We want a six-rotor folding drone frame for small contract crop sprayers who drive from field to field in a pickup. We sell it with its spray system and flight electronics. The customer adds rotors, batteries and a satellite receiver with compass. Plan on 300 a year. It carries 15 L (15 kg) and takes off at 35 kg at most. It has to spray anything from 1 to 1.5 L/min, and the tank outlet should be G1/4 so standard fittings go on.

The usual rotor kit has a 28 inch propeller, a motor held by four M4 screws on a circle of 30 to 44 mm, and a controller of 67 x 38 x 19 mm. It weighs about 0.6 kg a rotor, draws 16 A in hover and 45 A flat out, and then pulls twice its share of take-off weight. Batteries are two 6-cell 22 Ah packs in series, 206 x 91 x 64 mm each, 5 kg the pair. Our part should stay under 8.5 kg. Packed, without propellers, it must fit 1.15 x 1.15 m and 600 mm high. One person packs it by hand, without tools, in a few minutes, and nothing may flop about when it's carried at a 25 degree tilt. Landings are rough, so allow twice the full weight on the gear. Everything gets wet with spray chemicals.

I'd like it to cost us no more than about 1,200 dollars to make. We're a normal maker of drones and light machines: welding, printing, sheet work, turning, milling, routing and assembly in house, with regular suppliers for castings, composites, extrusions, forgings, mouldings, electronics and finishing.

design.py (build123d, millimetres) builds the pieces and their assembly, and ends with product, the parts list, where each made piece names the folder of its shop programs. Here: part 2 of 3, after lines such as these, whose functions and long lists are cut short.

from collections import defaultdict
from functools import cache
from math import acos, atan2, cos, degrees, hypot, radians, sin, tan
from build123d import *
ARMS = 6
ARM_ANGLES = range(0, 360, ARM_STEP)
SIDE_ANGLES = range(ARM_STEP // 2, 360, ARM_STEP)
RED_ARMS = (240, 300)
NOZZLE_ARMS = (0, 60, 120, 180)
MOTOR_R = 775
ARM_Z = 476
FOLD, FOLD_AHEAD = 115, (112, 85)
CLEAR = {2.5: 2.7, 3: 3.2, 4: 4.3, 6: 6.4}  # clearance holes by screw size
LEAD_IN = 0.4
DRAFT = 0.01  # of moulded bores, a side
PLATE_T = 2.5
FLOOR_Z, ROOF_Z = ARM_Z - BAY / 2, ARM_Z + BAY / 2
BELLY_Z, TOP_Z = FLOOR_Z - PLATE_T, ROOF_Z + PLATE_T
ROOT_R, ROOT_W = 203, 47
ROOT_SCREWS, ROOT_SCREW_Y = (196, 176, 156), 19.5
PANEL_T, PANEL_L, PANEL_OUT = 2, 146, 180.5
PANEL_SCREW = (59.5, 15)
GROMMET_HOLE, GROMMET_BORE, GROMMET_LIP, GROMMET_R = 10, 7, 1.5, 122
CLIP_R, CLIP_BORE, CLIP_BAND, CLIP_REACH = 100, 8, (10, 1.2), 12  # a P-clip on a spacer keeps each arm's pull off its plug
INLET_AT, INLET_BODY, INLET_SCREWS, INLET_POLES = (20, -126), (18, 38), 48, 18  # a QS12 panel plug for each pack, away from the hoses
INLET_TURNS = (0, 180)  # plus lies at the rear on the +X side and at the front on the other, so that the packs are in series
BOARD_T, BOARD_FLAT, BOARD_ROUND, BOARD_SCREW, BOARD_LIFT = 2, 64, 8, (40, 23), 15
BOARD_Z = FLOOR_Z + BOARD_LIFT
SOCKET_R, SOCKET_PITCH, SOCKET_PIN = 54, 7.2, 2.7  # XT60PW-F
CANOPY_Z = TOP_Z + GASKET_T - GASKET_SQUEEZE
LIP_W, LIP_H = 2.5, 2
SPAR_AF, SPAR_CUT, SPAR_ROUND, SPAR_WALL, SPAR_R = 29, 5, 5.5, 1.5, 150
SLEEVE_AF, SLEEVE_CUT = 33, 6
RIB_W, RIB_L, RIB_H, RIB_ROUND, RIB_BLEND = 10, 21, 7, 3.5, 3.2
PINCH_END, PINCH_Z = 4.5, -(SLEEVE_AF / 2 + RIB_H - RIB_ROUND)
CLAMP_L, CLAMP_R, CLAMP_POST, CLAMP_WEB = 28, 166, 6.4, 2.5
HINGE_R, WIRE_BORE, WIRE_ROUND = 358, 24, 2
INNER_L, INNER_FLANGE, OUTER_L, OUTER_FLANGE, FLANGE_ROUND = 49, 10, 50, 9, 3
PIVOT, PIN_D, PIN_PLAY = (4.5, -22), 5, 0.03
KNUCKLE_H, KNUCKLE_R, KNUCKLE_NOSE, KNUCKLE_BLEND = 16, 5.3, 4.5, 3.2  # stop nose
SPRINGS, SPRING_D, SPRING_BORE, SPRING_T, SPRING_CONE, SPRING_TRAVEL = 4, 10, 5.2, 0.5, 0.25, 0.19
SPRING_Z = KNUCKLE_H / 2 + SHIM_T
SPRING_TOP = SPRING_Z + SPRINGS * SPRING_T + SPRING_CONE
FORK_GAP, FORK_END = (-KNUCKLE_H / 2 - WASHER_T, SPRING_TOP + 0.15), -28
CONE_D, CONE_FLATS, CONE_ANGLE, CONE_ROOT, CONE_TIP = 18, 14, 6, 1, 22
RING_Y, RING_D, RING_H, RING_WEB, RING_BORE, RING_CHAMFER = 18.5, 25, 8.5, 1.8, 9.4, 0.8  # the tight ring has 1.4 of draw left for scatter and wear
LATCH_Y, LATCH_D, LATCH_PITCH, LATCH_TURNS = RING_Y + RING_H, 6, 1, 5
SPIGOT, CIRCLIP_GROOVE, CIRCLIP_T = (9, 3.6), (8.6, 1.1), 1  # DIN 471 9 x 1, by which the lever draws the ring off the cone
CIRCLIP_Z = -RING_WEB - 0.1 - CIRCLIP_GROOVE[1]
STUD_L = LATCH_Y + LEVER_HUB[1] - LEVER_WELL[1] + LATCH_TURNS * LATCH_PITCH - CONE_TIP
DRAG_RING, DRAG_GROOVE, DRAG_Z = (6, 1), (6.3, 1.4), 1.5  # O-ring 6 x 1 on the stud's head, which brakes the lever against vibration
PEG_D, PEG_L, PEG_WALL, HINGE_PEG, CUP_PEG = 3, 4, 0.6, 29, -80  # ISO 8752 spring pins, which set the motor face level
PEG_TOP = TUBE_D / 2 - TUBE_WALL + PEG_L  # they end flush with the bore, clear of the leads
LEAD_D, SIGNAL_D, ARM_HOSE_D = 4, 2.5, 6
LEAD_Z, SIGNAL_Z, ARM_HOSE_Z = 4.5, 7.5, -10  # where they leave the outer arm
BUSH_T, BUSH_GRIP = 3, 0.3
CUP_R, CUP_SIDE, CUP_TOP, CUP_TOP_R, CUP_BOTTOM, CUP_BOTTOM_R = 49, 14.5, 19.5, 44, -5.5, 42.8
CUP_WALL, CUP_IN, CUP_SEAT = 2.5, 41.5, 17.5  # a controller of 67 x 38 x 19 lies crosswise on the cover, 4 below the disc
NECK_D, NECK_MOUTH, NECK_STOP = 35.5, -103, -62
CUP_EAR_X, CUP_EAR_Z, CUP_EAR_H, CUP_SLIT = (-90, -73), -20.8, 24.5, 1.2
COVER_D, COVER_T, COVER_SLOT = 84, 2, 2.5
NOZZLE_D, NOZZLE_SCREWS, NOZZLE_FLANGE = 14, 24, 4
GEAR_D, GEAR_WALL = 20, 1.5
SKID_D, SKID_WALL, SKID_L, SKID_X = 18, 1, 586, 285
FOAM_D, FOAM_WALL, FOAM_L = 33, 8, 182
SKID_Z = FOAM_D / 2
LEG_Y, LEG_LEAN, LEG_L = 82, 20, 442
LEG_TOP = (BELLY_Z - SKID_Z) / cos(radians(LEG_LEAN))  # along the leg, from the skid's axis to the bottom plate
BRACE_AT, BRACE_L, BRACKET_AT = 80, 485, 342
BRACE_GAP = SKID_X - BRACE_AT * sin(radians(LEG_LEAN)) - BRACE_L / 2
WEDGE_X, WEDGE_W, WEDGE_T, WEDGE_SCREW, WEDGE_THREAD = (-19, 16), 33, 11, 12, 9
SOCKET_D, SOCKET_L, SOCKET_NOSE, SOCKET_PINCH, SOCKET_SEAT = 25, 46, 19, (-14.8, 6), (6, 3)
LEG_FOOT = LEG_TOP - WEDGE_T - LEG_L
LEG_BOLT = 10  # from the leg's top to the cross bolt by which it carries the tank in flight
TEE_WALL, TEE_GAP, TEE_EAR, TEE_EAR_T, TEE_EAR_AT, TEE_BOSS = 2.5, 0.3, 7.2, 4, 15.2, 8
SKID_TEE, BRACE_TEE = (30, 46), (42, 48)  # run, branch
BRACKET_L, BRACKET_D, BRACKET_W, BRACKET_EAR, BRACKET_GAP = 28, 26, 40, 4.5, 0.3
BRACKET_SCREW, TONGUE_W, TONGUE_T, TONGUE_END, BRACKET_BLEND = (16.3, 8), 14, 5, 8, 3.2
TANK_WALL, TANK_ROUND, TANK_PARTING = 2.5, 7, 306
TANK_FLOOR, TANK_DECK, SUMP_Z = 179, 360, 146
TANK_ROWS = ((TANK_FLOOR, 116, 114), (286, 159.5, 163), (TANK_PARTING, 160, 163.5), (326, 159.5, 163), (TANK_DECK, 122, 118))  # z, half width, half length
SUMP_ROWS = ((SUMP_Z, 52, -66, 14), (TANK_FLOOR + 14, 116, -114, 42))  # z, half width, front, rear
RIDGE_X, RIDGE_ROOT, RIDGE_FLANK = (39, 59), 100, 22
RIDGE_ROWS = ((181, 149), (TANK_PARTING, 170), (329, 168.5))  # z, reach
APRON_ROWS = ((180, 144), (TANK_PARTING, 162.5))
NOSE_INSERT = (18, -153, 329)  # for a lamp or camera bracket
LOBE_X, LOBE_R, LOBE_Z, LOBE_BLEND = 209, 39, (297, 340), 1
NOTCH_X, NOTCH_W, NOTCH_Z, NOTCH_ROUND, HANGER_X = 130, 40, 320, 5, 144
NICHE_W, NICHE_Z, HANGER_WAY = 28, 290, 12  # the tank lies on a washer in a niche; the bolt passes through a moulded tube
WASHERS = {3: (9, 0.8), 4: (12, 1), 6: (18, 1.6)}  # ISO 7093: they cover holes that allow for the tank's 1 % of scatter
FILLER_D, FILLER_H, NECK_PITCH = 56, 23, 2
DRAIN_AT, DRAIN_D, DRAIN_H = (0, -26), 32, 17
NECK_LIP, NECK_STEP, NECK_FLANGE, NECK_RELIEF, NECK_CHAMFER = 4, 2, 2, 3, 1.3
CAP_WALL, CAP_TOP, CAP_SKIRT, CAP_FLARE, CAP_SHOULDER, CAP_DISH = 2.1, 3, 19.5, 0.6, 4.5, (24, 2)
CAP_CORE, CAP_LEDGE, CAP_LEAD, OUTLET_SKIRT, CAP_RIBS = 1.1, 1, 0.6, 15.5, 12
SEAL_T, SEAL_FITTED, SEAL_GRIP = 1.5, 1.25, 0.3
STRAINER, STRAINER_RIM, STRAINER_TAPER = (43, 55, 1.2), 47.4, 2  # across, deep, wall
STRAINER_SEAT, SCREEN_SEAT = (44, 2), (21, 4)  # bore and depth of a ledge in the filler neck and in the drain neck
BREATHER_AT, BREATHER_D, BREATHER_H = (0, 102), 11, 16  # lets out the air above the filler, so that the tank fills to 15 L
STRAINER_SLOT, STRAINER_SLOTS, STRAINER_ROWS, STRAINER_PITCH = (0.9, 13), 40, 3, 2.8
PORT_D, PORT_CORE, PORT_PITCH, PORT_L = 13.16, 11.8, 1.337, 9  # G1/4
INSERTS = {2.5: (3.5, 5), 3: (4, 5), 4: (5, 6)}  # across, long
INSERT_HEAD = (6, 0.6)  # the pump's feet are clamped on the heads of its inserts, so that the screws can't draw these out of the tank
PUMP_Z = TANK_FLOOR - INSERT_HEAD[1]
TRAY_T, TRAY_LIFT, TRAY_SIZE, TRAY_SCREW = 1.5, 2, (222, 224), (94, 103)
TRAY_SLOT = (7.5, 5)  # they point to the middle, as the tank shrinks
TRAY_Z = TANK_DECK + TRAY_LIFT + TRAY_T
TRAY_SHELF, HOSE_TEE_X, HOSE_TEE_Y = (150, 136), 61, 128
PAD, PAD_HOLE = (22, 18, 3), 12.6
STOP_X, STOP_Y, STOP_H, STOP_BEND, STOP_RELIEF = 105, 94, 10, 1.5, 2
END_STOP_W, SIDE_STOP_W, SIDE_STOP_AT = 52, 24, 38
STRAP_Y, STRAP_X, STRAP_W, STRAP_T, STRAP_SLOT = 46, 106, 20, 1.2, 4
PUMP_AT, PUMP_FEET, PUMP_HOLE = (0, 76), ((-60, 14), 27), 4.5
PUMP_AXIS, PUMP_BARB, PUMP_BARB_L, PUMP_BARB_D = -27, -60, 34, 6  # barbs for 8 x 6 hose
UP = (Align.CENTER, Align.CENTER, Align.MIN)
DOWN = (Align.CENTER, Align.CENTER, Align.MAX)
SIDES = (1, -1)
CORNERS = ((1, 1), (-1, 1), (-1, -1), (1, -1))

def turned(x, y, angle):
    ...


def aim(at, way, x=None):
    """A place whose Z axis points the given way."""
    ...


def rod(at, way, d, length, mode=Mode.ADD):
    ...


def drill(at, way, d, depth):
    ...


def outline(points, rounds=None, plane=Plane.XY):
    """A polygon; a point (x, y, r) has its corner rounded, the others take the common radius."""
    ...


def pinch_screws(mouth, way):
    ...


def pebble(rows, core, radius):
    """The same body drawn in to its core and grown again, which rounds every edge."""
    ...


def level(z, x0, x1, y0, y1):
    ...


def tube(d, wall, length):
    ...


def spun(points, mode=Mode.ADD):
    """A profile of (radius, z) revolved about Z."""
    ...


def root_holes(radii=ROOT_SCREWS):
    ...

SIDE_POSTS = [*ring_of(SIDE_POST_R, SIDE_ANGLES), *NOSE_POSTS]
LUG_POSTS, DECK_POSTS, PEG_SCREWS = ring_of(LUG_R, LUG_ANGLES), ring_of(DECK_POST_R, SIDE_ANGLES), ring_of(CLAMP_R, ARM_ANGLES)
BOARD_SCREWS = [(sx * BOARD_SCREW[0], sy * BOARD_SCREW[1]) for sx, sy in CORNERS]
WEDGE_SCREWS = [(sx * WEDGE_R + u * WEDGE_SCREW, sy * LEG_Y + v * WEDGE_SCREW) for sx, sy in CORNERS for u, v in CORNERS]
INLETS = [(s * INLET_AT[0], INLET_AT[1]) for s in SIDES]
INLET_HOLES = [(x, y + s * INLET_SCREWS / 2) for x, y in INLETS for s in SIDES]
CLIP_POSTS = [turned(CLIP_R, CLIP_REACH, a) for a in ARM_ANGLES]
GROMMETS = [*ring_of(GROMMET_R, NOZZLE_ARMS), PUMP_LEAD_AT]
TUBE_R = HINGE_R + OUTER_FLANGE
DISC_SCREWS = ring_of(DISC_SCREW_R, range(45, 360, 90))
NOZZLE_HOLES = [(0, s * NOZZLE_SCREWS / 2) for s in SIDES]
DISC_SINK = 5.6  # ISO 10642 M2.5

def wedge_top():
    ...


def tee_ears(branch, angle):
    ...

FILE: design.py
def tee_bores(run_d, run, branch, angle, seat):
    """The run goes through; the branch's tube stops on a shoulder."""
    with BuildPart() as bores:
        rod((-run, 0, 0), (1, 0, 0), run_d, 2 * run)
        for start, d in ((0, GEAR_D - 2 * GEAR_WALL), (seat, GEAR_D)):
            with Locations(Rot(0, 0, angle) * aim((start, 0, 0), (1, 0, 0), (0, 0, -1))):
                Cylinder(d / 2, branch + 4 - start, align=UP)
    return bores.part


def tee_half(run_d, run, branch, angle, seat):
    """Half of a split tee: the run lies along X, and three screws draw two halves on to the tubes."""
    outer, lean = GEAR_D / 2 + TEE_WALL, tan(radians(1.5))
    with BuildPart() as half:
        for r, start, end, turn in ((outer + 0.1, -run / 2, run / 2, 0), (outer, 0, branch, angle)):
            with BuildPart():
                with Locations(Rot(0, 0, turn) * aim((start, 0, 0), (1, 0, 0), (0, 0, 1)) * Rot(0, 0, 180)):
                    Cylinder(r, end - start, align=UP)
                side = outline([(start, TEE_GAP), (end, TEE_GAP), (end - 20 * lean, 20), (start + 20 * lean, 20)], plane=Plane.XZ.rotated((0, 0, turn)))
                extrude(side, 2 * r, both=True, mode=Mode.INTERSECT)
        with BuildSketch(Plane.XY.offset(TEE_GAP)):
            with Locations(turned(branch - 6, 0, angle)):
                SlotCenterToCenter(2 * TEE_EAR_AT, TEE_EAR, rotation=angle + 90)
        extrude(amount=TEE_EAR_T, taper=1.5)
        with Locations((0, 0, TEE_BOSS)):
            Cone(TEE_BOSS / 2 + 0.2, TEE_BOSS / 2, outer + 0.3 - TEE_BOSS, align=UP)
        add(tee_bores(run_d, run, branch, angle, seat), mode=Mode.SUBTRACT)
        for x, y in [(0, 0), *tee_ears(branch, angle)]:
            drill((x, y, 0), (0, 0, 1), CLEAR[3], GEAR_D)
    return half.part


TEES = {"skid": (SKID_D, *SKID_TEE, 90, LEG_FOOT), "left": (GEAR_D, *BRACE_TEE, 90 - LEG_LEAN, BRACE_GAP), "right": (GEAR_D, *BRACE_TEE, 90 + LEG_LEAN, BRACE_GAP)}


def make_skid_tee():
    return tee_half(*TEES["skid"])


def make_brace_tee_left():
    return tee_half(*TEES["left"])


def make_brace_tee_right():
    return tee_half(*TEES["right"])


def strap_section(side, tongue=0):
    """Half a ring with two ears, on the given side of the leg."""
    with BuildSketch() as section:
        Circle(BRACKET_D / 2)
        Rectangle(2 * (BRACKET_GAP + BRACKET_EAR), BRACKET_W)
        if tongue:
            Rectangle(tongue, TONGUE_W, align=(Align.MAX, Align.CENTER))
        Circle(GEAR_D / 2, mode=Mode.SUBTRACT)
        split(bisect_by=Plane.YZ.offset(side * BRACKET_GAP), keep=Keep.TOP if side > 0 else Keep.BOTTOM)
        roots = [v for v in section.vertices() if abs(hypot(v.X, v.Y) - BRACKET_D / 2) < 0.01 and abs(v.Y) > 1]
        fillet([v for v in roots if abs(v.Y) > TONGUE_W / 2 + 1], BRACKET_BLEND if tongue else 0.8)
        if tongue:
            fillet([v for v in section.vertices() if abs(hypot(v.X, v.Y) - BRACKET_D / 2) < 0.01 and abs(abs(v.Y) - TONGUE_W / 2) < 0.01], BRACKET_BLEND)
    return section.sketch


def on_bracket(x, z):
    """A point of the airframe's X and Z, as the tank bracket sees it."""
    lean = radians(LEG_LEAN)
    return turned(x - SKID_X + BRACKET_AT * sin(lean), z - SKID_Z - BRACKET_AT * cos(lean), -LEG_LEAN)


BRACKET_SCREWS = [(y * BRACKET_SCREW[0], z * BRACKET_SCREW[1]) for y, z in CORNERS]


def hanger_hole():
    x, z = on_bracket(HANGER_X, NOTCH_Z - 1)
    return (x, 0, z), wedge_top().z_dir


def make_tank_bracket():
    back, h, rise = -BRACKET_D / 2 - 0.5, BRACKET_L / 2, tan(radians(LEG_LEAN))
    low, high = (on_bracket(HANGER_X - TONGUE_END, NOTCH_Z + z) for z in (0, TONGUE_T))
    side = [(0, -h), (0, h), (back, h), (back, high[1] - (back - high[0]) * rise, BRACKET_BLEND), (*high, 1), (*low, 1), (low[0] + (low[1] + h) / rise, -h)]
    with BuildPart() as bracket:
        extrude(strap_section(-1, 45), h, both=True)
        extrude(outline(side, plane=Plane.XZ), BRACKET_W, both=True, mode=Mode.INTERSECT)
        for y, z in BRACKET_SCREWS:
            drill((0, y, z), (-1, 0, 0), 3, BRACKET_EAR + 2.3)
        drill(*hanger_hole(), CLEAR[6], TONGUE_T + 2)
    return bracket.part


def make_bracket_cap():
    with BuildPart() as cap:
        extrude(strap_section(1), BRACKET_L / 2, both=True)
        for y, z in BRACKET_SCREWS:
            drill((0, y, z), (1, 0, 0), CLEAR[3], BRACKET_EAR + 1)
    return cap.part


# ---- Tank, drawn where it hangs ----
HANGERS = [(sx * HANGER_X, sy * LEG_Y, NOTCH_Z) for sx, sy in CORNERS]
TRAY_SCREWS = [(sx * TRAY_SCREW[0], sy * TRAY_SCREW[1], TANK_DECK) for sx, sy in CORNERS]
PUMP_SCREWS = [(PUMP_AT[0] + x, PUMP_AT[1] + s * PUMP_FEET[1], TANK_FLOOR) for x in PUMP_FEET[0] for s in SIDES]
NOSE_INSERTS = [(s * NOSE_INSERT[0], *NOSE_INSERT[1:]) for s in SIDES]
TANK_INSERTS = [*[(p, -1, 4) for p in TRAY_SCREWS + NOSE_INSERTS], *[(p, 1, 3) for p in PUMP_SCREWS]]  # place, way in, size
FILLER_TOP, DRAIN_END = LOBE_Z[1] + FILLER_H, SUMP_Z - DRAIN_H
NECKS = (((LOBE_X, 0, LOBE_Z[1]), -1, FILLER_D), ((*DRAIN_AT, SUMP_Z), 1, DRAIN_D))  # place, way in, thread


def ridge_plan(reach):
    spread = (reach - RIDGE_ROOT) * tan(radians(RIDGE_FLANK))
    return [(RIDGE_X[0] - spread, RIDGE_ROOT), (RIDGE_X[1] + spread, RIDGE_ROOT), (RIDGE_X[1], reach), (RIDGE_X[0], reach)]


def notch_rows(sx, sy):
    """The recess in which a leg's bracket lies."""
    return [level(z, sx * (NOTCH_X - k), sx * LOBE_X, sy * (LEG_Y - NOTCH_W / 2 - k), sy * (LEG_Y + NOTCH_W / 2 + k)) for z, k in ((NOTCH_Z, 0), (NOTCH_Z + 60, 12))]


def niche_rows(sx, sy):
    """The recess below it, for the hanger's washer and nut."""
    return [level(z, sx * (NOTCH_X - k), sx * LOBE_X, sy * (LEG_Y - NICHE_W / 2 - k), sy * (LEG_Y + NICHE_W / 2 + k)) for z, k in ((NICHE_Z - 120, 4), (NICHE_Z, 0))]


@cache
def tank_form(inset):
    """The tank's skin, or, drawn in by the wall, its room."""
    radius = TANK_ROUND - inset
    with BuildPart() as form:
        add(pebble([level(z, -w, w, -l, l) for z, w, l in TANK_ROWS], TANK_ROUND, radius))
        add(pebble([level(z, -w, w, front, rear) for z, w, front, rear in SUMP_ROWS], TANK_ROUND, radius))
        add(pebble([level(z, -sum(RIDGE_X) / 2, sum(RIDGE_X) / 2, -l, l) for z, l in APRON_ROWS], TANK_ROUND, radius))
        for sx, sy in CORNERS:
            add(pebble([[(sx * x, sy * y, z) for x, y in ridge_plan(reach)] for z, reach in RIDGE_ROWS], TANK_ROUND, radius))
        with BuildPart() as lobes:
            with BuildSketch(Plane.XY.offset(TANK_PARTING)) as plan:
                SlotCenterToCenter(2 * LOBE_X, 2 * (LOBE_R - inset))
            extrude(plan.sketch, LOBE_Z[1] - inset - TANK_PARTING, taper=1.5)
            extrude(plan.sketch, LOBE_Z[0] + inset - TANK_PARTING, taper=1.5)
            fillet(lobes.edges().group_by(Axis.Z)[0] + lobes.edges().group_by(Axis.Z)[-1], radius)
        fillet(form.edges(Select.NEW), LOBE_BLEND + inset)
        add([pebble(notch_rows(*corner), 4, 4 + inset) for corner in CORNERS], mode=Mode.SUBTRACT)
        fillet(form.edges(Select.NEW), NOTCH_ROUND - inset)
        add([pebble(niche_rows(*corner), 4, 4 + inset) for corner in CORNERS], mode=Mode.SUBTRACT)
        fillet(form.edges(Select.NEW), NOTCH_ROUND - 1 - inset)
        for end in (NOTCH_Z, NICHE_Z):
            with Locations(*[aim((x, y, TANK_PARTING), (0, 0, end - TANK_PARTING)) for x, y, _ in HANGERS]):
                Cone(HANGER_WAY / 2 + inset, HANGER_WAY / 2 + inset + 0.5, abs(end - TANK_PARTING), align=UP, mode=Mode.SUBTRACT)
        for (x, y, z), way, size in TANK_INSERTS:
            d, length = INSERTS[size]
            with BuildPart(mode=Mode.SUBTRACT) as pocket:
                rod((x, y, z - way * length), (0, 0, way), d + 2 * inset, 2 * length + 1 + inset)
                if inset:
                    fillet(pocket.edges().sort_by(Axis.Z)[-(way > 0)], inset)
    return form.part


def make_tank():
    with BuildPart() as tank:
        add(tank_form(0))
        add(tank_form(TANK_WALL), mode=Mode.SUBTRACT)
        for at, way, d in NECKS:
            drill(at, (0, 0, way), d - 2 * NECK_STEP, TANK_WALL + 1)
        drill((*BREATHER_AT, TANK_DECK), (0, 0, -1), GROMMET_HOLE, TANK_WALL + 1)
    return tank.part


def threaded_neck(d, height, seat):
    """Turned, and spun on a threaded mandrel until its flange, at z = 0, welds to the tank; the spigot only centres it"""
    r, root, lead = d / 2, d / 2 - NECK_CHAMFER, NECK_FLANGE + NECK_RELIEF
    ledge = [(r - NECK_LIP, height - seat[1]), (seat[0] / 2, height - seat[1]), (seat[0] / 2, -TANK_WALL)]
    with BuildPart() as neck:
        spun([*ledge, (r - NECK_STEP, -TANK_WALL), (r - NECK_STEP, 0), (r + NECK_STEP, 0), (r + NECK_STEP, NECK_FLANGE), (root, NECK_FLANGE), (root, lead), (r, lead),
              (r, height - NECK_CHAMFER), (root, height), (r - NECK_LIP, height)])
    return neck.part


def make_filler_neck():
    return threaded_neck(FILLER_D, FILLER_H, STRAINER_SEAT)


def make_drain_neck():
    return threaded_neck(DRAIN_D, DRAIN_H, SCREEN_SEAT)


def cap_room(d, skirt, moulded):
    """What the neck screws into, with its lead-in; the sealing face lies on z = 0. It is moulded at the thread's core."""
    r, mouth = d / 2, CAP_CORE - DRAFT * skirt
    wall = [(r - mouth, CAP_LEAD + mouth - skirt)] if moulded else [(r - CAP_CORE, -CAP_LEDGE), (r, -CAP_LEDGE), (r, CAP_LEAD - skirt)]
    with BuildPart() as room:
        spun([(0, 0), (r - CAP_CORE, 0), *wall, (r + CAP_LEAD, -skirt), (0, -skirt)])
    return room.part


def screw_cap(d, skirt, moulded):
    r = d / 2 + CAP_WALL
    spun([(0, -skirt), (r + CAP_FLARE, -skirt), (r - 0.1, CAP_TOP, CAP_SHOULDER), (0, CAP_TOP)])
    add(cap_room(d, skirt, moulded), mode=Mode.SUBTRACT)


def make_filler_cap(moulded=False):
    d, depth = CAP_DISH
    with BuildPart() as cap:
        screw_cap(FILLER_D, CAP_SKIRT, moulded)
        spun([(0, 0), (d / 2 + 2, 0), (d / 2 + 1, -depth), (0, -depth)])
        spun([(0, CAP_TOP), (d / 2, CAP_TOP), (d / 2 - 1, CAP_TOP - depth), (0, CAP_TOP - depth)], Mode.SUBTRACT)
    return cap.part


def make_outlet_cap(moulded=False):
    with BuildPart() as cap:
        screw_cap(DRAIN_D, OUTLET_SKIRT, moulded)
        with Locations((0, 0, -OUTLET_SKIRT)), PolarLocations(DRAIN_D / 2 + CAP_WALL + 0.2, CAP_RIBS):
            Cone(1.4, 0.6, OUTLET_SKIRT - 2, align=UP)
        spun([(0, 0), (0, PORT_L), (PORT_D / 2 + 3, PORT_L), (PORT_D / 2 + 3.2, 0)])
        if moulded:
            Cone(PORT_CORE / 2, PORT_CORE / 2 + DRAFT * PORT_L, PORT_L, align=UP, mode=Mode.SUBTRACT)
        else:
            drill((0, 0, 0), (0, 0, 1), PORT_D, PORT_L)
    return cap.part


def flat_seal(d):
    """A little larger than its seat, so that it stays in the cap"""
    with BuildPart() as seal:
        tube(d - 2 * (CAP_CORE - SEAL_GRIP), NECK_LIP - CAP_CORE + 2 * SEAL_GRIP, SEAL_T)
    return seal.part


def make_filler_seal():
    return flat_seal(FILLER_D)


def make_outlet_seal():
    return flat_seal(DRAIN_D)


def make_strainer():
    """A basket with 1600 mm2 of slots in wall and floor, which takes a bucket's pour."""
    (d, depth, wall), (width, length) = STRAINER, STRAINER_SLOT
    foot = d / 2 - STRAINER_TAPER
    with BuildPart() as strainer:
        spun([(0, -depth), (foot, -depth), (d / 2, 0), (STRAINER_RIM / 2, 0), (STRAINER_RIM / 2, wall), (d / 2 - wall, wall), (foot - wall, wall - depth), (0, wall - depth)])
        with Locations(*[(0, 0, 3 - depth + row * (length + 2)) for row in range(STRAINER_ROWS)]), PolarLocations(foot, STRAINER_SLOTS):
            Box(4 * STRAINER_TAPER, width, length, align=UP, mode=Mode.SUBTRACT)
        with BuildSketch(Plane.XY.offset(-depth)):
            with GridLocations(STRAINER_PITCH, length + 2, 10, 2):
                Rectangle(width, length)
            Circle(foot - 2 * wall, mode=Mode.INTERSECT)
        extrude(amount=wall, mode=Mode.SUBTRACT)
    return strainer.part


HOSE_TEES = [(x, HOSE_TEE_Y) for x in (HOSE_TEE_X, 0, -HOSE_TEE_X)]
HOSE_TEE_FOOT = 12


STOPS = [*[(a, STOP_X, 0, END_STOP_W) for a in (0, 180)], *[(a, STOP_Y, s * SIDE_STOP_AT, SIDE_STOP_W) for a in (90, 270) for s in SIDES]]  # way, out, along, width


def tray_plan():
    """What stays flat: each stop stands in a notch, with a relief at both ends of its bend."""
    (w, l), (shelf, end) = TRAY_SIZE, TRAY_SHELF
    half = [(w / 2, -l / 2), (w / 2, l / 2), (shelf / 2, l / 2), (shelf / 2, end)]
    outward = (Align.MIN, Align.CENTER)
    with BuildSketch() as plan:
        add(outline(half + [(-x, y) for x, y in half[::-1]], 3))
        for angle, out, along, width in STOPS:
            with Locations(Rot(0, 0, angle) * Pos(out - STOP_BEND - STOP_RELIEF, along)):
                Rectangle(end, width + 2 * STOP_RELIEF, align=outward, mode=Mode.SUBTRACT)
                Rectangle(STOP_RELIEF, width, align=outward)
        with GridLocations(16, 1, 9, 1):
            SlotOverall(48, 6, rotation=90, mode=Mode.SUBTRACT)
        with Locations((0, 66)), GridLocations(16, 1, 9, 1):
            SlotOverall(36, 6, rotation=90, mode=Mode.SUBTRACT)
        with GridLocations(2 * STRAP_X, 2 * STRAP_Y, 2, 2):
            RectangleRounded(STRAP_SLOT, STRAP_W + 0.6, 0.3, mode=Mode.SUBTRACT)
        for x, y, _ in TRAY_SCREWS:
            with Locations((x, y)):
                SlotOverall(*TRAY_SLOT, rotation=degrees(atan2(y, x)), mode=Mode.SUBTRACT)
        with Locations(*[(x, y - HOSE_TEE_FOOT) for x, y in HOSE_TEES]):
            Circle(CLEAR[3] / 2, mode=Mode.SUBTRACT)
        with Locations(BREATHER_AT):
            Circle(BREATHER_D / 2 + 2, mode=Mode.SUBTRACT)
    return plan.sketch


def make_battery_tray():
    with BuildPart() as tray:
        extrude(tray_plan(), TRAY_T)
        for angle, out, along, width in STOPS:
            with BuildSketch(Plane((*turned(out - STOP_BEND, along, angle), TRAY_T + STOP_BEND), (*turned(1, 0, angle), 0), (*turned(0, -1, angle), 0))):
                Circle(STOP_BEND + TRAY_T)
                Circle(STOP_BEND, mode=Mode.SUBTRACT)
                Rectangle(STOP_H, STOP_H, align=(Align.MIN, Align.MAX), mode=Mode.INTERSECT)
                with Locations((STOP_BEND, 0)):
                    Rectangle(TRAY_T, STOP_H - STOP_BEND, align=Align.MIN)
            extrude(amount=width / 2, both=True)
    return tray.part


def make_battery_pad():
    with BuildPart() as pad:
        with BuildSketch():
            RectangleRounded(*PAD[:2], 3)
            Circle(PAD_HOLE / 2, mode=Mode.SUBTRACT)
        extrude(amount=PAD[2])
    return pad.part


# ---- Standard parts ----
HEADS = {"ISO7380": {2.5: (4.7, 1.4), 3: (5.7, 1.65), 4: (7.6, 2.2), 6: (10.5, 3.3)}, "ISO4762": {3: (5.5, 3)}}
KEYS = {2.5: 1.5, 3: 2, 4: 2.5, 6: 4}
NUTS = {3: (5.5, 2.4, 4), 4: (7, 3.2, 5), 6: (10, 5.2, 7)}  # ISO 10511: across flats, hexagon, height


def make_screw(standard, d, length):
    shank = [(d / 2, 0.12 * d - length), (0.38 * d, -length), (0, -length)]
    with BuildPart() as screw:
        if standard in HEADS:
            across, top = HEADS[standard][d]
            crown = [(0.22 * across, top), (0.4 * across, 0.62 * top), (across / 2, 0.15 * top)] if standard == "ISO7380" else [(across / 2 - 0.25, top), (across / 2, top - 0.25)]
            spun([(0, top), *crown, (across / 2, 0), (d / 2, 0), *shank])
        else:
            top = 0
            spun([(0, 0), (DISC_SINK / 2, 0), (d / 2, (d - DISC_SINK) / 2), *shank])
        with BuildSketch(Plane.XY.offset(top)):
            RegularPolygon(KEYS[d] / 2, 6, major_radius=False)
        extrude(amount=-0.4 * d, mode=Mode.SUBTRACT)
    return screw.part


def make_lock_nut(d):
    across, flats, height = NUTS[d]
    with BuildPart() as nut:
        with BuildSketch():
            RegularPolygon(across / 2, 6, major_radius=False)
        extrude(amount=flats)
        Cylinder(0.46 * across, height, align=UP)
        drill((0, 0, 0), (0, 0, 1), d, height)
    return nut.part


def make_ring(bore, d, length, start=0):
    """Washers, spacers, hose ends and inserts."""
    with BuildPart() as ring:
        rod((0, 0, start), (0, 0, 1), d, length)
        drill((0, 0, start), (0, 0, 1), bore, length)
    return ring.part


def make_insert(d):
    return make_ring(d, *INSERTS[d], -INSERTS[d][1])


def make_headed_insert(d):
    (body, length), (head, height) = INSERTS[d], INSERT_HEAD
    with BuildPart() as insert:
        spun([(d / 2, -length), (body / 2, -length), (body / 2, 0), (head / 2, 0), (head / 2, height), (d / 2, height)])
    return insert.part


def make_washer(d):
    return make_ring(CLEAR[d], *WASHERS[d])


def make_disc_spring():
    """Drawn unloaded."""
    with BuildPart() as disc:
        spun([(SPRING_D / 2, 0), (SPRING_D / 2, SPRING_T), (SPRING_BORE / 2, SPRING_T + SPRING_CONE), (SPRING_BORE / 2, SPRING_CONE)])
    return disc.part


def make_circlip():
    r, lug, back = CIRCLIP_GROOVE[0] / 2, 3.3, 1.7
    with BuildPart() as clip:
        with BuildSketch():
            with Locations((0, 0.2 * back)):
                Circle(r + 0.8 * back)
            Rectangle(2 * lug, r + lug, align=(Align.CENTER, Align.MAX))
            Circle(r + lug, mode=Mode.INTERSECT)
            Circle(r, mode=Mode.SUBTRACT)
            Rectangle(back, 2 * (r + lug), align=(Align.CENTER, Align.MAX), mode=Mode.SUBTRACT)
            with Locations((0, -r - lug / 2)), GridLocations(lug + back / 2, 1, 2, 1):
                Circle(0.6, mode=Mode.SUBTRACT)  # for the pliers
        extrude(amount=CIRCLIP_T)
    return clip.part


def make_drag_ring():
    with BuildPart() as ring:
        Torus(sum(DRAG_RING) / 2, DRAG_RING[1] / 2)
    return ring.part

def make_lead_clip():
    """Drawn shut: the leads run along X, and the screw stands at +Y."""
    (width, t), r = CLIP_BAND, CLIP_BORE / 2
    with BuildPart() as clip:
        with BuildSketch(Plane.YZ):
            Rectangle(CLIP_REACH + width / 2, 2 * t, align=Align.MIN)
            with Locations((0, r + t)):
                Circle(r + t)
                Circle(r, mode=Mode.SUBTRACT)
        extrude(amount=width / 2, both=True)
        fillet(clip.edges().filter_by(Axis.Z).group_by(Axis.Y)[-1], 0.4 * width)
        drill((0, CLIP_REACH, 0), (0, 0, 1), CLEAR[3], 2 * t)
    return clip.part


def make_spring_pin():
    with BuildPart() as pin:
        Cylinder(PEG_D / 2, PEG_L, align=DOWN)
        chamfer(pin.edges().filter_by(GeomType.CIRCLE), PEG_WALL / 2)
        drill((0, 0, 0), (0, 0, -1), PEG_D - 2 * PEG_WALL, PEG_L)
        Box(0.4, PEG_D, PEG_L, align=(Align.CENTER, Align.MAX, Align.MAX), mode=Mode.SUBTRACT)
    return pin.part


def make_grommet():
    r, lip, top = GROMMET_HOLE / 2, GROMMET_HOLE / 2 + GROMMET_LIP, PLATE_T + GROMMET_LIP
    with BuildPart() as grommet:
        spun([(GROMMET_BORE / 2, -GROMMET_LIP), (lip, -GROMMET_LIP, 1), (lip, 0), (r, 0), (r, PLATE_T), (lip, PLATE_T), (lip, top, 1), (GROMMET_BORE / 2, top)])
    return grommet.part


# ---- Bought units ----
XT60, XT60_NOSE, PLUG_AT, PLUG_L, PLUG_GRIP = (15.6, 8.2), (13, 6), 8.5, 16, 0.06
SCREEN, SCREEN_RIM, SCREEN_SLOT, SCREEN_SLOTS = (18, 30, 0.6), SCREEN_SEAT[1], 0.5, 36  # across, high, wall
HOSE_D, HOSE_END_L, HOSE_CLAMP_AT, HOSE_CLAMP_W, HOSE_SQUEEZE = 8, 14, 4.5, 5, 0.2
REGULATOR, REGULATOR_AT = (47, 34, 24), (0, 112)
CONTROLLER = (73, 46, 18)
POWER_MODULE, POWER_MODULE_AT = (39, 26, 12), (0, 49)
RECEIVER, RECEIVER_AT = (38, 22, 10), (0, -48)
INLET_DROP, INLET_RISE = 13, 8
NOZZLE_INLET, NOZZLE_DROP = (-21, -6), 19
ELBOW_AXIS, ELBOW_REACH = 15.5, 23.5
HOSE_TEE_AXIS, HOSE_TEE_REACH = 7.5, 21
FORWARD = (Align.MIN, Align.CENTER, Align.MIN)


def make_case(size, ports):
    """The housing of an electronics unit, with a socket in each end."""
    with BuildPart() as case:
        Box(*size, align=UP)
        fillet(case.edges().filter_by(Axis.Z), 2.5)
        chamfer(case.edges().group_by(Axis.Z)[-1], 0.8)
        with Locations(*[(s * size[0] / 2, 0, size[2] - 3) for s in SIDES]):
            Box(3, ports, 2.5, mode=Mode.SUBTRACT)
    return case.part


def make_arm_socket():
    with BuildPart() as socket:
        with Locations((-2, 0, 0)):
            Box(PLUG_AT + 2, *XT60, align=FORWARD)
        with Locations((PLUG_AT, 0, (XT60[1] - XT60_NOSE[1]) / 2)):
            Box(7, *XT60_NOSE, align=FORWARD)
        for s in SIDES:
            rod((0, s * SOCKET_PITCH / 2, 0), (0, 0, -1), SOCKET_PIN - 0.1, BOARD_T + 1)
    return socket.part


def make_arm_plug():
    with BuildPart() as plug:
        Box(PLUG_L, *XT60, align=FORWARD)
        chamfer(plug.edges().filter_by(Axis.X).group_by(Axis.Y)[0], 1)  # the key
        with Locations((0, 0, (XT60[1] - XT60_NOSE[1]) / 2)):
            Box(7.2, XT60_NOSE[0] - PLUG_GRIP, XT60_NOSE[1], align=FORWARD, mode=Mode.SUBTRACT)
    return plug.part


def make_lead_plug():
    with BuildPart() as plug:
        Box(PLUG_L, *XT60, align=FORWARD)
        chamfer(plug.edges().filter_by(Axis.X).group_by(Axis.Y)[0], XT60[1] / 4)
        for s in SIDES:
            drill((PLUG_L, s * SOCKET_PITCH / 2, XT60[1] / 2), (-1, 0, 0), 3.5, 7)
    return plug.part


def make_battery_inlet():
    """A pack's own lead plugs in from below."""
    with BuildPart() as inlet:
        with BuildSketch():
            SlotCenterToCenter(INLET_SCREWS - 11, INLET_BODY[0] + 2, rotation=90)
        extrude(amount=4)
        with BuildSketch(Plane.XY.offset(INLET_RISE)):
            RectangleRounded(*INLET_BODY, 3)
        extrude(amount=-INLET_RISE - INLET_DROP)
        chamfer(inlet.edges().group_by(Axis.Z)[0], LEAD_IN)
        for s in SIDES:
            drill((0, s * INLET_SCREWS / 2, 0), (0, 0, 1), 3, 4)
            drill((0, s * INLET_POLES / 2, -INLET_DROP), (0, 0, 1), 11 + s, INLET_DROP)  # two sizes key the poles: the larger is plus
    return inlet.part


def make_nozzle():
    """It hangs from its flange; the cap that holds tip and strainer unscrews from below."""
    (x, z), r = NOZZLE_INLET, NOZZLE_D / 2
    with BuildPart() as nozzle:
        with BuildSketch():
            SlotCenterToCenter(NOZZLE_SCREWS - 8, 16, rotation=90)
        extrude(amount=-NOZZLE_FLANGE)
        spun([(0, 0), (r, 0), (r, 2 * z), (r + 1, 2 * z), (r + 1, 2.5 - NOZZLE_DROP, 1), (4, 2.5 - NOZZLE_DROP), (4, -NOZZLE_DROP, 2), (0, -NOZZLE_DROP)])
        rod((x, 0, z), (1, 0, 0), 11, -x)
        drill((x, 0, z), (1, 0, 0), ARM_HOSE_D, 12)
        drill((x, 0, z), (1, 0, 0), 3, 1 - x)
        drill((0, 0, z + 2), (0, 0, -1), 4, z + NOZZLE_DROP)
        drill((0, 0, z), (0, 0, -1), 1, NOZZLE_DROP)
        for at in NOZZLE_HOLES:
            drill((*at, 0), (0, 0, -1), CLEAR[3], NOZZLE_FLANGE)
    return nozzle.part


def make_suction_screen():
    """A slotted thimble whose rim is pushed on to the drain neck's ledge, and held there by the cap's seal; it is drawn out for cleaning when the outlet cap is off."""
    (d, height, wall), rim = SCREEN, DRAIN_D / 2 - NECK_LIP + 0.04
    with BuildPart() as screen:
        spun([(d / 2 - wall, 0), (rim, 0), (rim, SCREEN_RIM - LEAD_IN), (rim - LEAD_IN, SCREEN_RIM), (d / 2, SCREEN_RIM), (d / 2, height), (0, height), (0, height - wall), (d / 2 - wall, height - wall)])
        with Locations((0, 0, SCREEN_RIM + 0.5)), PolarLocations(d / 2, SCREEN_SLOTS):
            Box(3 * wall, SCREEN_SLOT, height - 2 * SCREEN_RIM, align=UP, mode=Mode.SUBTRACT)
    return screen.part


def make_outlet_elbow():
    with BuildPart() as elbow:
        with BuildSketch():
            RegularPolygon(8, 6, major_radius=False)
        extrude(amount=5.5)
        rod((0, 0, 0), (0, 0, -1), PORT_D, 7)
        rod((0, 0, 0), (0, 0, 1), 14, ELBOW_AXIS)
        rod((-7.5, 0, ELBOW_AXIS), (1, 0, 0), 15, ELBOW_REACH + 5)
        rod((0, 0, ELBOW_AXIS), (1, 0, 0), 12, ELBOW_REACH)
        drill((0, 0, -7), (0, 0, 1), 5.6, ELBOW_AXIS + 7)
        drill((ELBOW_REACH, 0, ELBOW_AXIS), (-1, 0, 0), 6, ELBOW_REACH + 3.5)
        drill((ELBOW_REACH, 0, ELBOW_AXIS), (-1, 0, 0), 8.2, 18.5)
    return elbow.part


def make_hose_tee(inner, outer, branch):
    with BuildPart() as tee:
        with Locations((0, -HOSE_TEE_FOOT / 2 - 2, 0)):
            Box(9, HOSE_TEE_FOOT + 6, 3, align=UP)
        ports = (((-1, 0, 0), inner), ((1, 0, 0), outer), ((0, 0, 1), branch))
        for way, hose in ports:
            rod((0, 0, HOSE_TEE_AXIS), way, hose + 6, HOSE_TEE_REACH - 2.5)
            rod((0, 0, HOSE_TEE_AXIS), way, hose + 4, HOSE_TEE_REACH)
        for way, hose in ports:
            drill((0, 0, HOSE_TEE_AXIS), way, hose - 2.2, HOSE_TEE_REACH)
            drill(Vector(0, 0, HOSE_TEE_AXIS) + Vector(way) * 7, way, hose + 0.2, HOSE_TEE_REACH)
        drill((0, -HOSE_TEE_FOOT, 0), (0, 0, 1), CLEAR[3], 3)
    return tee.part


def make_breather():
    """Open to air both ways; its float shuts it against liquid. The barbed stem swells the grommet into the tank's wall."""
    stem, barb = GROMMET_BORE / 2 + 0.3, -TANK_WALL - 2 * GROMMET_LIP
    with BuildPart() as valve:
        spun([(0, BREATHER_H), (BREATHER_D / 2, BREATHER_H, 2), (BREATHER_D / 2, 0), (stem, 0), (stem, barb), (stem + 0.5, barb), (stem - 0.8, barb - 3), (0, barb - 3)])
        drill((0, 0, BREATHER_H - 2), (0, 0, -1), 4, 2 * BREATHER_H)
        drill((-BREATHER_D, 0, BREATHER_H - 5), (1, 0, 0), 3, 2 * BREATHER_D)
    return valve.part


def make_hose_clamp():
    r = HOSE_D / 2 - HOSE_SQUEEZE
    with BuildPart() as clamp:
        with BuildSketch():
            Circle(r + 0.5)
            Rectangle(r + 3.5, 2, align=(Align.MIN, Align.CENTER))  # the crimped ear
            Circle(r, mode=Mode.SUBTRACT)
            Rectangle(r + 3, 1, align=(Align.MIN, Align.CENTER), mode=Mode.SUBTRACT)
        extrude(amount=HOSE_CLAMP_W / 2, both=True)
    return clamp.part


def make_battery_strap():
    """840 long: 550 go round tray and pack. On the empty tray the spare length lies folded."""
    edge, fold = STRAP_X - STRAP_SLOT / 2, 0.2
    first, second = (TRAY_T + k * (STRAP_T + fold) - fold for k in (1, 2))
    with BuildPart() as strap:
        with BuildSketch(Plane.XZ):
            add(outline([(s * (edge + STRAP_T), z) for s, z in ((-1, -STRAP_T), (1, -STRAP_T), (1, second + fold + STRAP_T), (-1, second + fold + STRAP_T))], STRAP_T))
            Rectangle(2 * edge, TRAY_T, align=(Align.CENTER, Align.MIN), mode=Mode.SUBTRACT)
            with Locations((edge - fold - STRAP_T, first)):
                Rectangle(2 * STRAP_X, fold, align=(Align.MAX, Align.MIN), mode=Mode.SUBTRACT)
            with Locations((edge, second + fold)):
                Rectangle(2 * edge, fold, align=Align.MAX, mode=Mode.SUBTRACT)
                Rectangle(fold, second, align=Align.MAX, mode=Mode.SUBTRACT)
        extrude(amount=STRAP_W / 2, both=True)
    return strap.part


def pump_rotor(play):
    """Shaft, armature and eccentric."""
    with BuildPart() as rotor:
        rod((-77, 0, PUMP_AXIS), (1, 0, 0), 5 + play / 10, 96)
        rod((-68 - play / 2, 0, PUMP_AXIS), (1, 0, 0), 30 + play, 44 + play)
        rod((-2 - play / 2, 0, PUMP_AXIS + (0 if play else 1.5)), (1, 0, 0), 16 + 8 * play, 10 + play)
    return rotor.part


def make_pump_rotor():
    return pump_rotor(0)


def make_pump():
    with BuildPart() as pump:
        rod((-76, 0, PUMP_AXIS), (1, 0, 0), 44, 62)
        with Locations((4, 0, -2)):
            Box(40, 40, 47, align=DOWN)
        with BuildSketch(Plane((4, 0, -49))):
            RectangleRounded(40, 38, 7)
        extrude(amount=-17)
        for x, y in ((20, 0), (9, 15), (9, -15), (-11, 15), (-11, -15)):
            rod((x, y, -66), (0, 0, -1), 5.5, 2)
        rod((24, 0, PUMP_BARB + 2), (1, 0, 0), 12, 10)  # the bypass valve's spring housing
        with Locations(*[(x, 0, 0) for x in PUMP_FEET[0]]):
            Box(14, 2 * PUMP_FEET[1] + 10, 3, align=DOWN)
            Box(14, 24, 10, align=DOWN)
        for s in SIDES:
            rod((0, 0, PUMP_BARB), (0, s, 0), PUMP_BARB_D, PUMP_BARB_L - 6)
            with Locations(aim((0, s * (PUMP_BARB_L - 6), PUMP_BARB), (0, s, 0))):
                Cone(PUMP_BARB_D / 2 + 0.4, PUMP_BARB_D / 2 - 0.3, 6, align=UP)
        drill((0, -PUMP_BARB_L, PUMP_BARB), (0, 1, 0), PUMP_BARB_D - 1.6, 2 * PUMP_BARB_L)
        drill((3, 0, PUMP_BARB), (0, 0, 1), 24, 8)  # the diaphragm's chamber
        add(pump_rotor(0.6), mode=Mode.SUBTRACT)
        for x, y, _ in PUMP_SCREWS:
            drill((x - PUMP_AT[0], y - PUMP_AT[1], 0), (0, 0, -1), PUMP_HOLE, 3)
    return pump.part


# ---- Layout: where each copy sits, in the order in which it is fitted ----
# Every screw that has no lock nut goes in with medium-strength threadlocker. So does each hinge pin's nut, so that pin and nut turn as one with the fork.
PLACES, BODIES, JOINS = defaultdict(list), defaultdict(list, frame=[]), []
FLIP = Rot(180, 0, 0)


def rounded_xyz(v):
    return [round(c, 4) + 0 for c in v]


def point(at, p=(0, 0, 0)):
    return rounded_xyz((at * Pos(*p)).position)


def heading(at, way):
    return rounded_xyz(((at * Pos(*way)).position - at.position).normalized())


def fit(steps, name, places, way=(0, 0, 1), travel=70, body="frame", join=(), **more):
    """Adds copies that come in from way, in their own axes; join: (copy, how) for each thing that they are joined to."""
    names = []
    for at in places if isinstance(places, list) else [places]:
        PLACES[name].append(at)
        copy, side = f"{name}-{len(PLACES[name])}", heading(at, way)
        BODIES[body].append(copy)
        JOINS.extend([copy, *j] for j in join)
        if names and steps[-1]["from"] == side:
            steps[-1]["put"].append(copy)
        else:
            steps.append({"put": [copy], "from": side, "travel": travel, **more})
        names.append(copy)
    return names if isinstance(places, list) else names[0]


def fit_group(steps, name, inner, way, travel):
    steps += [{"group": name, "steps": inner}, {"put": ["@" + name], "from": way, "travel": travel}]


def from_below(points, z=BELLY_Z):
    return [Pos(x, y, z) * FLIP for x, y in points]


def from_above(points, z=TOP_Z):
    return [Pos(x, y, z) for x, y in points]


def on_arm(angle, r=0):
    return Rot(0, 0, angle) * Pos(r, 0, ARM_Z)


def on_leg(sx, sy, along=0):
    return Pos(sx * SKID_X, sy * LEG_Y, SKID_Z) * Rot(0, 0, 90 - 90 * sx) * Rot(0, -LEG_LEAN, 0) * Pos(0, 0, along)


def coloured(name, angle):
    return f"{name} {'red' if angle in RED_ARMS else 'black'}"


def fit_pinch_screws(steps, at, mouth, way, body="frame"):
    fit(steps, "Cap screw M3x10", [at * aim((x, RIB_W / 2, PINCH_Z), (0, 1, 0)) for x in pinch_screws(mouth, way)], body=body)


def fit_body(steps):
    floor = fit(steps, "Bottom plate", Pos(0, 0, BELLY_Z))
    collars = [fit(steps, coloured("Root collar", a), on_arm(a, ROOT_R)) for a in ARM_ANGLES]
    clamps = fit(steps, "Root clamp", [on_arm(a, CLAMP_R) for a in ARM_ANGLES])
    posts = [*SIDE_POSTS, *LUG_POSTS, *DECK_POSTS]
    fit(steps, "Standoff", from_above(posts, FLOOR_Z))
    fit(steps, "Board spacer", from_above([*BOARD_SCREWS, *CLIP_POSTS], FLOOR_Z))
    fit(steps, "Battery inlet", [at * Rot(0, 0, turn) for at, turn in zip(from_above(INLETS, FLOOR_Z), INLET_TURNS)])
    fit(steps, "Screw M3x8", from_below([*root_holes(), *posts, *BOARD_SCREWS, *CLIP_POSTS]))
    fit(steps, "Screw M3x6", from_below(INLET_HOLES))
    sockets = [fit(steps, "Leg socket", on_leg(*c, LEG_TOP), -wedge_top().z_dir) for c in CORNERS]
    fit(steps, "Screw M3x8", from_above(WEDGE_SCREWS, FLOOR_Z))
    fit(steps, "Grommet", from_above(GROMMETS, BELLY_Z), join=[(floor, "snap")])
    inner, seats = [], [Rot(0, 0, a) * Pos(SOCKET_R, 0, BOARD_Z + BOARD_T) for a in ARM_ANGLES]
    board = fit(inner, "Power board", Pos(0, 0, BOARD_Z))
    outlets = fit(inner, "Arm socket", seats, join=[(board, "solder")])
    fit_group(steps, "power board", inner, [0, 0, 1], 70)
    fit(steps, "Screw M3x8", from_above(BOARD_SCREWS, BOARD_Z + BOARD_T))
    for seat, outlet in zip(seats, outlets):
        fit(steps, "Arm plug", seat * Pos(PLUG_AT, 0, 0), (1, 0, 0), 12, join=[(outlet, "press")])  # pushed on by hand and held by its sprung contacts
    fit(steps, "Pump regulator", Pos(*REGULATOR_AT, FLOOR_Z), join=[(floor, "glue")])  # on adhesive foam tape
    return collars, clamps, sockets


def close_body(steps):
    """With the arms in their roots and their leads plugged in."""
    fit(steps, "Lead clip", [Rot(0, 0, a) * Pos(CLIP_R, 0, BOARD_Z) for a in ARM_ANGLES])
    fit(steps, "Screw M3x8", from_above(CLIP_POSTS, BOARD_Z + 2 * CLIP_BAND[1]))
    for n, a in enumerate(ARM_ANGLES, 1):
        fit(steps, "Clamp cap", on_arm(a, CLAMP_R), join=[(f"Inner arm-{n}", "clamp")])
    fit(steps, "Top plate", Pos(0, 0, ROOF_Z))
    fit(steps, "Screw M3x30", from_above(root_holes(ROOT_SCREWS[1:])))
    fit(steps, "Screw M3x8", from_above([*root_holes(ROOT_SCREWS[:1]), *SIDE_POSTS]))
    for a in SIDE_ANGLES:
        at = on_arm(a) * aim((PANEL_OUT - PANEL_T, 0, 0), (1, 0, 0), (0, 1, 0))
        fit(steps, "Side panel", at)
        fit(steps, "Screw M2.5x6", [at * Pos(u * PANEL_SCREW[0], v * PANEL_SCREW[1], PANEL_T) for u, v in CORNERS])


def fit_latch(steps, n, angle, hinge):
    """Ring and stud go on the lever first; the stud then takes all three on to the hinge."""
    parts, stem, body = [], [], f"lever {n}"
    at, ring_at, stud_at = (hinge * aim((0, y, 0), (0, 1, 0), (0, 0, -1)) for y in (LATCH_Y, RING_Y, CONE_TIP))
    lever = fit(parts, coloured("Latch lever", angle), at, body=body)
    ring = fit(parts, coloured("Latch ring", angle), ring_at, (0, 0, -1), body=body)
    fit(parts, "Circlip", at * Pos(0, 0, CIRCLIP_Z), (0, 0, -1), body=body)
    stud = fit(stem, "Latch stud", stud_at)
    fit(stem, "Drag ring", stud_at * Pos(0, 0, STUD_L + DRAG_Z))
    fit_group(parts, f"stud {n}", stem, heading(at, (0, 0, 1)), 40)
    fit_group(steps, f"latch {n}", parts, heading(at, (0, 0, 1)), 40)
    return at, lever, ring, stud


def fit_arm(steps, n, angle, collar, clamp):
    """One arm, built on the bench and pushed into its root. Gives its joints and stops."""
    inner, hinge, motor, arm = [], on_arm(angle, HINGE_R), on_arm(angle, MOTOR_R), f"outer arm {n}"
    fixed = fit(inner, coloured("Inner hinge", angle), hinge)
    spar = fit(inner, "Inner arm", on_arm(angle, SPAR_R), (-1, 0, 0), join=[(fixed, "clamp"), (collar, "clamp"), (clamp, "clamp")])
    fit_pinch_screws(inner, hinge, -INNER_L, 1)
    fit(inner, "Shim", hinge * Pos(*PIVOT, KNUCKLE_H / 2))
    for k in range(SPRINGS):
        fit(inner, "Disc spring", hinge * Pos(*PIVOT, SPRING_Z + k * SPRING_T))
    folding = fit(inner, coloured("Outer hinge", angle), hinge, (1, 0, 0), body=arm)
    fit(inner, "Thrust washer", hinge * Pos(*PIVOT, FORK_GAP[0]), (0, -1, 0), 20)
    fit(inner, "Hinge pin", hinge * Pos(*PIVOT, SPRING_TOP - SPRING_TRAVEL), body=arm)
    fit(inner, "Lock nut M4", hinge * Pos(*PIVOT, -SLEEVE_AF / 2) * FLIP, body=arm)
    latch, lever, ring, stud = fit_latch(inner, n, angle, hinge)
    pipe = fit(inner, "Outer arm", on_arm(angle, TUBE_R) * aim((0, 0, 0), (1, 0, 0), (0, 0, 1)), body=arm, join=[(folding, "clamp")])
    fit(inner, "Spring pin", hinge * Pos(HINGE_PEG, 0, PEG_TOP), body=arm, join=[(folding, "press")])
    fit_pinch_screws(inner, hinge, OUTER_L, -1, arm)
    bush = fit(inner, "Lead bush", motor * aim((NECK_STOP - BUSH_T, 0, 0), (1, 0, 0), (0, 1, 0)), body=arm)
    fit(inner, "Motor lead plug", motor * Pos(NECK_STOP, 0, LEAD_Z - XT60[1] / 2), (1, 0, 0), body=arm, join=[(bush, "glue")])  # its solder cups are potted against the bush
    cup = fit(inner, coloured("Motor cup", angle), motor, (1, 0, 0), body=arm, join=[(pipe, "clamp"), (bush, "press")])
    fit(inner, "Spring pin", motor * Pos(CUP_PEG, 0, PEG_TOP), body=arm, join=[(cup, "press")])
    fit(inner, "Cap screw M3x16", [motor * aim((x, RIB_W / 2, CUP_EAR_Z), (0, 1, 0)) for x in CUP_EAR_X], body=arm)
    fit(inner, "Lock nut M3", [motor * aim((x, -RIB_W / 2, CUP_EAR_Z), (0, -1, 0)) for x in CUP_EAR_X], body=arm)
    seats = [*from_above(DISC_SCREWS, CUP_SEAT), *from_below(DISC_SCREWS, CUP_BOTTOM)]
    fit(inner, "Insert M2.5", [motor * at for at in seats], body=arm, join=[(cup, "press")])  # knurled, and pressed in hot
    fit(inner, "Motor disc", motor * Pos(0, 0, CUP_SEAT), body=arm)
    fit(inner, "Countersunk screw M2.5x8", [motor * at for at in from_above(DISC_SCREWS, CUP_SEAT + PLATE_T)], body=arm)
    fit(inner, "Cup cover", motor * Pos(0, 0, CUP_BOTTOM - COVER_T), (0, 0, -1), body=arm)
    fit(inner, "Screw M2.5x6", [motor * at for at in from_below(DISC_SCREWS, CUP_BOTTOM - COVER_T)], body=arm)
    if angle in NOZZLE_ARMS:
        fit(inner, "Nozzle", motor * Pos(0, 0, CUP_BOTTOM - COVER_T), (0, 0, -1), body=arm)
        fit(inner, "Screw M3x6", [motor * at for at in from_below(NOZZLE_HOLES, CUP_BOTTOM - COVER_T - NOZZLE_FLANGE)], body=arm)
    fit_group(steps, f"arm {n}", inner, heading(hinge, (1, 0, 0)), 100)
    fit(steps, "Screw M3x12", from_below([PEG_SCREWS[n - 1]]))
    fit_pinch_screws(steps, on_arm(angle, ROOT_R), RIB_L, -1)
    ahead = {(n - k - 2) % ARMS + 1: part for k, part in enumerate(FOLD_AHEAD)}  # the two arms toward which this one folds swing aside first
    joints = [{"name": f"latch {n}", "type": "screw", "on": "frame", "moves": f"lever {n}", "at": point(latch), "axis": heading(latch, (0, 0, 1)), "pitch": LATCH_PITCH, "range": [0, 360 * LATCH_TURNS]},
              {"name": f"fold {n}", "type": "hinge", "on": "frame", "moves": arm, "at": point(hinge, (*PIVOT, 0)), "axis": [0, 0, -1], "range": [0, FOLD], "holds_by": [ring, folding],
               "after": {**{f"latch {k}": 360 * LATCH_TURNS for k in (n, *ahead)}, **{f"fold {k}": ahead[k] for k in reversed(ahead)}}}]
    stops = [{"joint": f"latch {n}", "at": 0, "between": [ring, folding]}, {"joint": f"latch {n}", "at": 360 * LATCH_TURNS, "between": [lever, stud]},
             *[{"joint": f"fold {n}", "at": end, "between": [fixed, folding]} for end in (0, FOLD)]]
    return joints, stops


OUTLET = Pos(*DRAIN_AT, DRAIN_END - SEAL_FITTED) * FLIP
ELBOW = OUTLET * Pos(0, 0, PORT_L) * Rot(0, 0, -90)
PUMP = Pos(*PUMP_AT, PUMP_Z)


def fit_tank(steps, legs):
    inner = []
    tank = fit(inner, "Tank", Location())
    for name, (at, way, _) in zip(("Filler neck", "Drain neck"), NECKS):
        fit(inner, name, aim(at, (0, 0, -way)), join=[(tank, "weld")])
    for size in (4, 3):
        fit(inner, f"Insert M{size}", [aim(at, (0, 0, -way)) for at, way, d in TANK_INSERTS if d == size], join=[(tank, "press")])  # knurled, and pressed in hot
    fit(inner, "Strainer", Pos(LOBE_X, 0, FILLER_TOP - STRAINER_SEAT[1]), join=[("Filler neck-1", "rests")])
    fit(inner, "Filler seal", Pos(LOBE_X, 0, FILLER_TOP))
    fit(inner, "Filler cap", Pos(LOBE_X, 0, FILLER_TOP + SEAL_FITTED))
    bush = fit(inner, "Grommet", Pos(*BREATHER_AT, TANK_DECK - TANK_WALL), join=[(tank, "snap")])
    fit(inner, "Breather", Pos(*BREATHER_AT, TANK_DECK + GROMMET_LIP), join=[(bush, "press")])
    fit(inner, "Suction screen", Pos(*DRAIN_AT, DRAIN_END), (0, 0, -1), join=[("Drain neck-1", "press")])
    fit(inner, "Outlet seal", OUTLET * Pos(0, 0, -SEAL_FITTED))
    fit(inner, "Outlet cap", OUTLET)
    fit(inner, "Outlet elbow", ELBOW)
    pump = fit(inner, "Pump", PUMP, (0, 0, -1))
    inner[-1]["put"].append(fit([], "Pump rotor", PUMP, body="pump rotor"))
    pump_feet = [Pos(x, y, PUMP_Z - 3) * FLIP for x, y, _ in PUMP_SCREWS]
    fit(inner, "Washer M3", pump_feet)
    fit(inner, "Screw M3x8", [at * Pos(0, 0, WASHERS[3][1]) for at in pump_feet])
    for s in SIDES:  # the end of each hose that lies on a barb is a piece, and the rest of it a cable
        at = PUMP * aim((0, s * (PUMP_BARB_L - HOSE_END_L), PUMP_BARB), (0, s, 0), (0, 0, -1))
        end = fit(inner, "Hose end", at, travel=16, join=[(pump, "press")])
        fit(inner, "Hose clamp", at * Pos(0, 0, HOSE_CLAMP_AT), travel=16, join=[(end, "crimp")])
    fit(inner, "Tray spacer", [Pos(*p) for p in TRAY_SCREWS])
    parts = []
    tray = fit(parts, "Battery tray", Pos(0, 0, TRAY_Z - TRAY_T))
    fit(parts, "Battery strap", [Pos(0, s * STRAP_Y, TRAY_Z - TRAY_T) for s in SIDES], in_place="threaded")
    for (x, y), name in zip(HOSE_TEES, ("Reducing tee right", "Hose tee", "Reducing tee left")):
        fit(parts, name, Pos(x, y, TRAY_Z))
    feet = [(x, y - HOSE_TEE_FOOT) for x, y in HOSE_TEES]
    fit(parts, "Screw M3x10", from_below(feet, TRAY_Z - TRAY_T))
    fit(parts, "Lock nut M3", from_above(feet, TRAY_Z + 3))
    fit_group(inner, "tray", parts, [0, 0, 1], 70)
    tray_corners = [Pos(x, y, TRAY_Z) for x, y, _ in TRAY_SCREWS]
    fit(inner, "Washer M4", tray_corners)
    fit(inner, "Screw M4x10", [at * Pos(0, 0, WASHERS[4][1]) for at in tray_corners])
    fit(inner, "Battery pad", tray_corners, join=[(tray, "glue")])
    fit(inner, "Hanger sleeve", [Pos(x, y, NICHE_Z) for x, y, _ in HANGERS])
    for corner, leg in zip(CORNERS, legs):
        fit(inner, "Tank bracket", on_leg(*corner, BRACKET_AT), wedge_top().z_dir, join=[(leg, "clamp")])
    fit(inner, "Screw M6x45", [Pos(x, y, z + TONGUE_T) for x, y, z in HANGERS])
    niches = from_below([p[:2] for p in HANGERS], NICHE_Z)
    fit(inner, "Washer M6", niches)
    fit(inner, "Lock nut M6", [at * Pos(0, 0, WASHERS[6][1]) for at in niches])
    fit_group(steps, "tank", inner, [0, 0, -1], 400)
    for corner, leg in zip(CORNERS, legs):
        at = on_leg(*corner, BRACKET_AT)
        fit(steps, "Bracket cap", at, (1, 0, 0), join=[(leg, "clamp")])
        fit(steps, "Screw M3x10", [at * aim((BRACKET_GAP + BRACKET_EAR, y, z), (1, 0, 0)) for y, z in BRACKET_SCREWS])


def fit_tee(steps, halves, size, leg):
    """The halves close on a leg, and shut the brace or skid in between them."""
    for name, at in halves:
        fit(steps, name, at, join=[(leg, "clamp")])
    at, boss = halves[0][1], GEAR_D / 2 + TEE_WALL + 0.3
    ears = [(*p, TEE_GAP + TEE_EAR_T) for p in tee_ears(*size[2:4])]
    fit(steps, "Cap screw M3x14", [at * Pos(*p) for p in ears])
    fit(steps, "Cap screw M3x30", at * Pos(0, 0, boss))
    fit(steps, "Lock nut M3", [at * Pos(x, y, -z) * FLIP for x, y, z in [*ears, (0, 0, boss)]])


def fit_landing_gear(steps, sockets):
    legs = {c: fit(steps, "Leg", on_leg(*c, LEG_FOOT), (0, 0, -1), join=[(s, "clamp")]) for c, s in zip(CORNERS, sockets)}
    for c in CORNERS:
        fit(steps, "Cap screw M3x8", on_leg(*c, LEG_TOP) * aim((SOCKET_PINCH[0], SOCKET_SEAT[1], SOCKET_PINCH[1] - SOCKET_L), (0, 1, 0)))
        for name, s in (("Cap screw M3x30", 1), ("Lock nut M3", -1)):
            fit(steps, name, on_leg(*c, LEG_TOP) * aim((0, s * SOCKET_D / 2, -WEDGE_T - LEG_BOLT), (0, s, 0)))
    fit_tank(steps, legs.values())
    for sy in SIDES:
        fit(steps, "Brace", aim((-BRACE_L / 2, sy * LEG_Y, point(on_leg(1, 1, BRACE_AT))[2]), (1, 0, 0), (0, sy, 0)), (1, 0, 0))
        for sx in SIDES:
            at = on_leg(sx, sy, BRACE_AT)
            halves = [("Brace tee left", at * aim((0, 0, 0), (0, -1, 0), (0, 0, 1))), ("Brace tee right", at * aim((0, 0, 0), (0, 1, 0), (0, 0, -1)))]
            fit_tee(steps, halves[::sx * -sy], TEES["left" if sx * sy < 0 else "right"], legs[sx, sy])
    for sx in SIDES:
        middle = on_leg(sx, 0)
        skid = fit(steps, "Skid", middle * aim((0, -SKID_L / 2, 0), (0, 1, 0), (1, 0, 0)), (1, 0, 0))
        for sy in SIDES:
            fit_tee(steps, [("Skid tee", on_leg(sx, sy) * aim((0, 0, 0), (s, 0, 0), (0, s, 0))) for s in SIDES], TEES["skid"], legs[sx, sy])
        for sy in SIDES:
            end = middle * aim((0, sy * SKID_L / 2, 0), (0, sy, 0))
            fit(steps, "Foam sleeve", end * Pos(0, 0, -FOAM_L), travel=FOAM_L + 10, join=[(skid, "press")])
            fit(steps, "End cap", end, join=[(skid, "press")])


def fit_avionics(steps):
    deck = fit(steps, "Deck", Pos(0, 0, ROOF_Z))
    fit(steps, "Screw M3x8", from_above(DECK_POSTS))
    for name, at in (("Flight controller", (0, 0)), ("Power module", POWER_MODULE_AT), ("Receiver", RECEIVER_AT)):
        fit(steps, name, Pos(*at, TOP_Z), join=[(deck, "glue")])  # on adhesive damping pads
    fit(steps, "Canopy gasket", Pos(0, 0, TOP_Z))
    fit(steps, "Canopy", Pos(0, 0, CANOPY_Z))
    fit(steps, "Screw M3x12", from_above(LUG_POSTS, CANOPY_Z + LIP_H))


def cable(d, finish, *stations):
    """Stations are (point, direction) on the frame, or (point, direction, place, body)."""
    through = []
    for p, way, *rest in stations:
        at, body = rest or (Location(), "frame")
        through.append([body, point(at, p), heading(at, way)])
    return {"d": d, "finish": finish, "through": through}


RED, BLACK, WHITE, HOSE = "red rubber", "black rubber", "white plastic", "#d9dde3 plastic"
X, Y, Z = Vector(1, 0, 0), Vector(0, 1, 0), Vector(0, 0, 1)
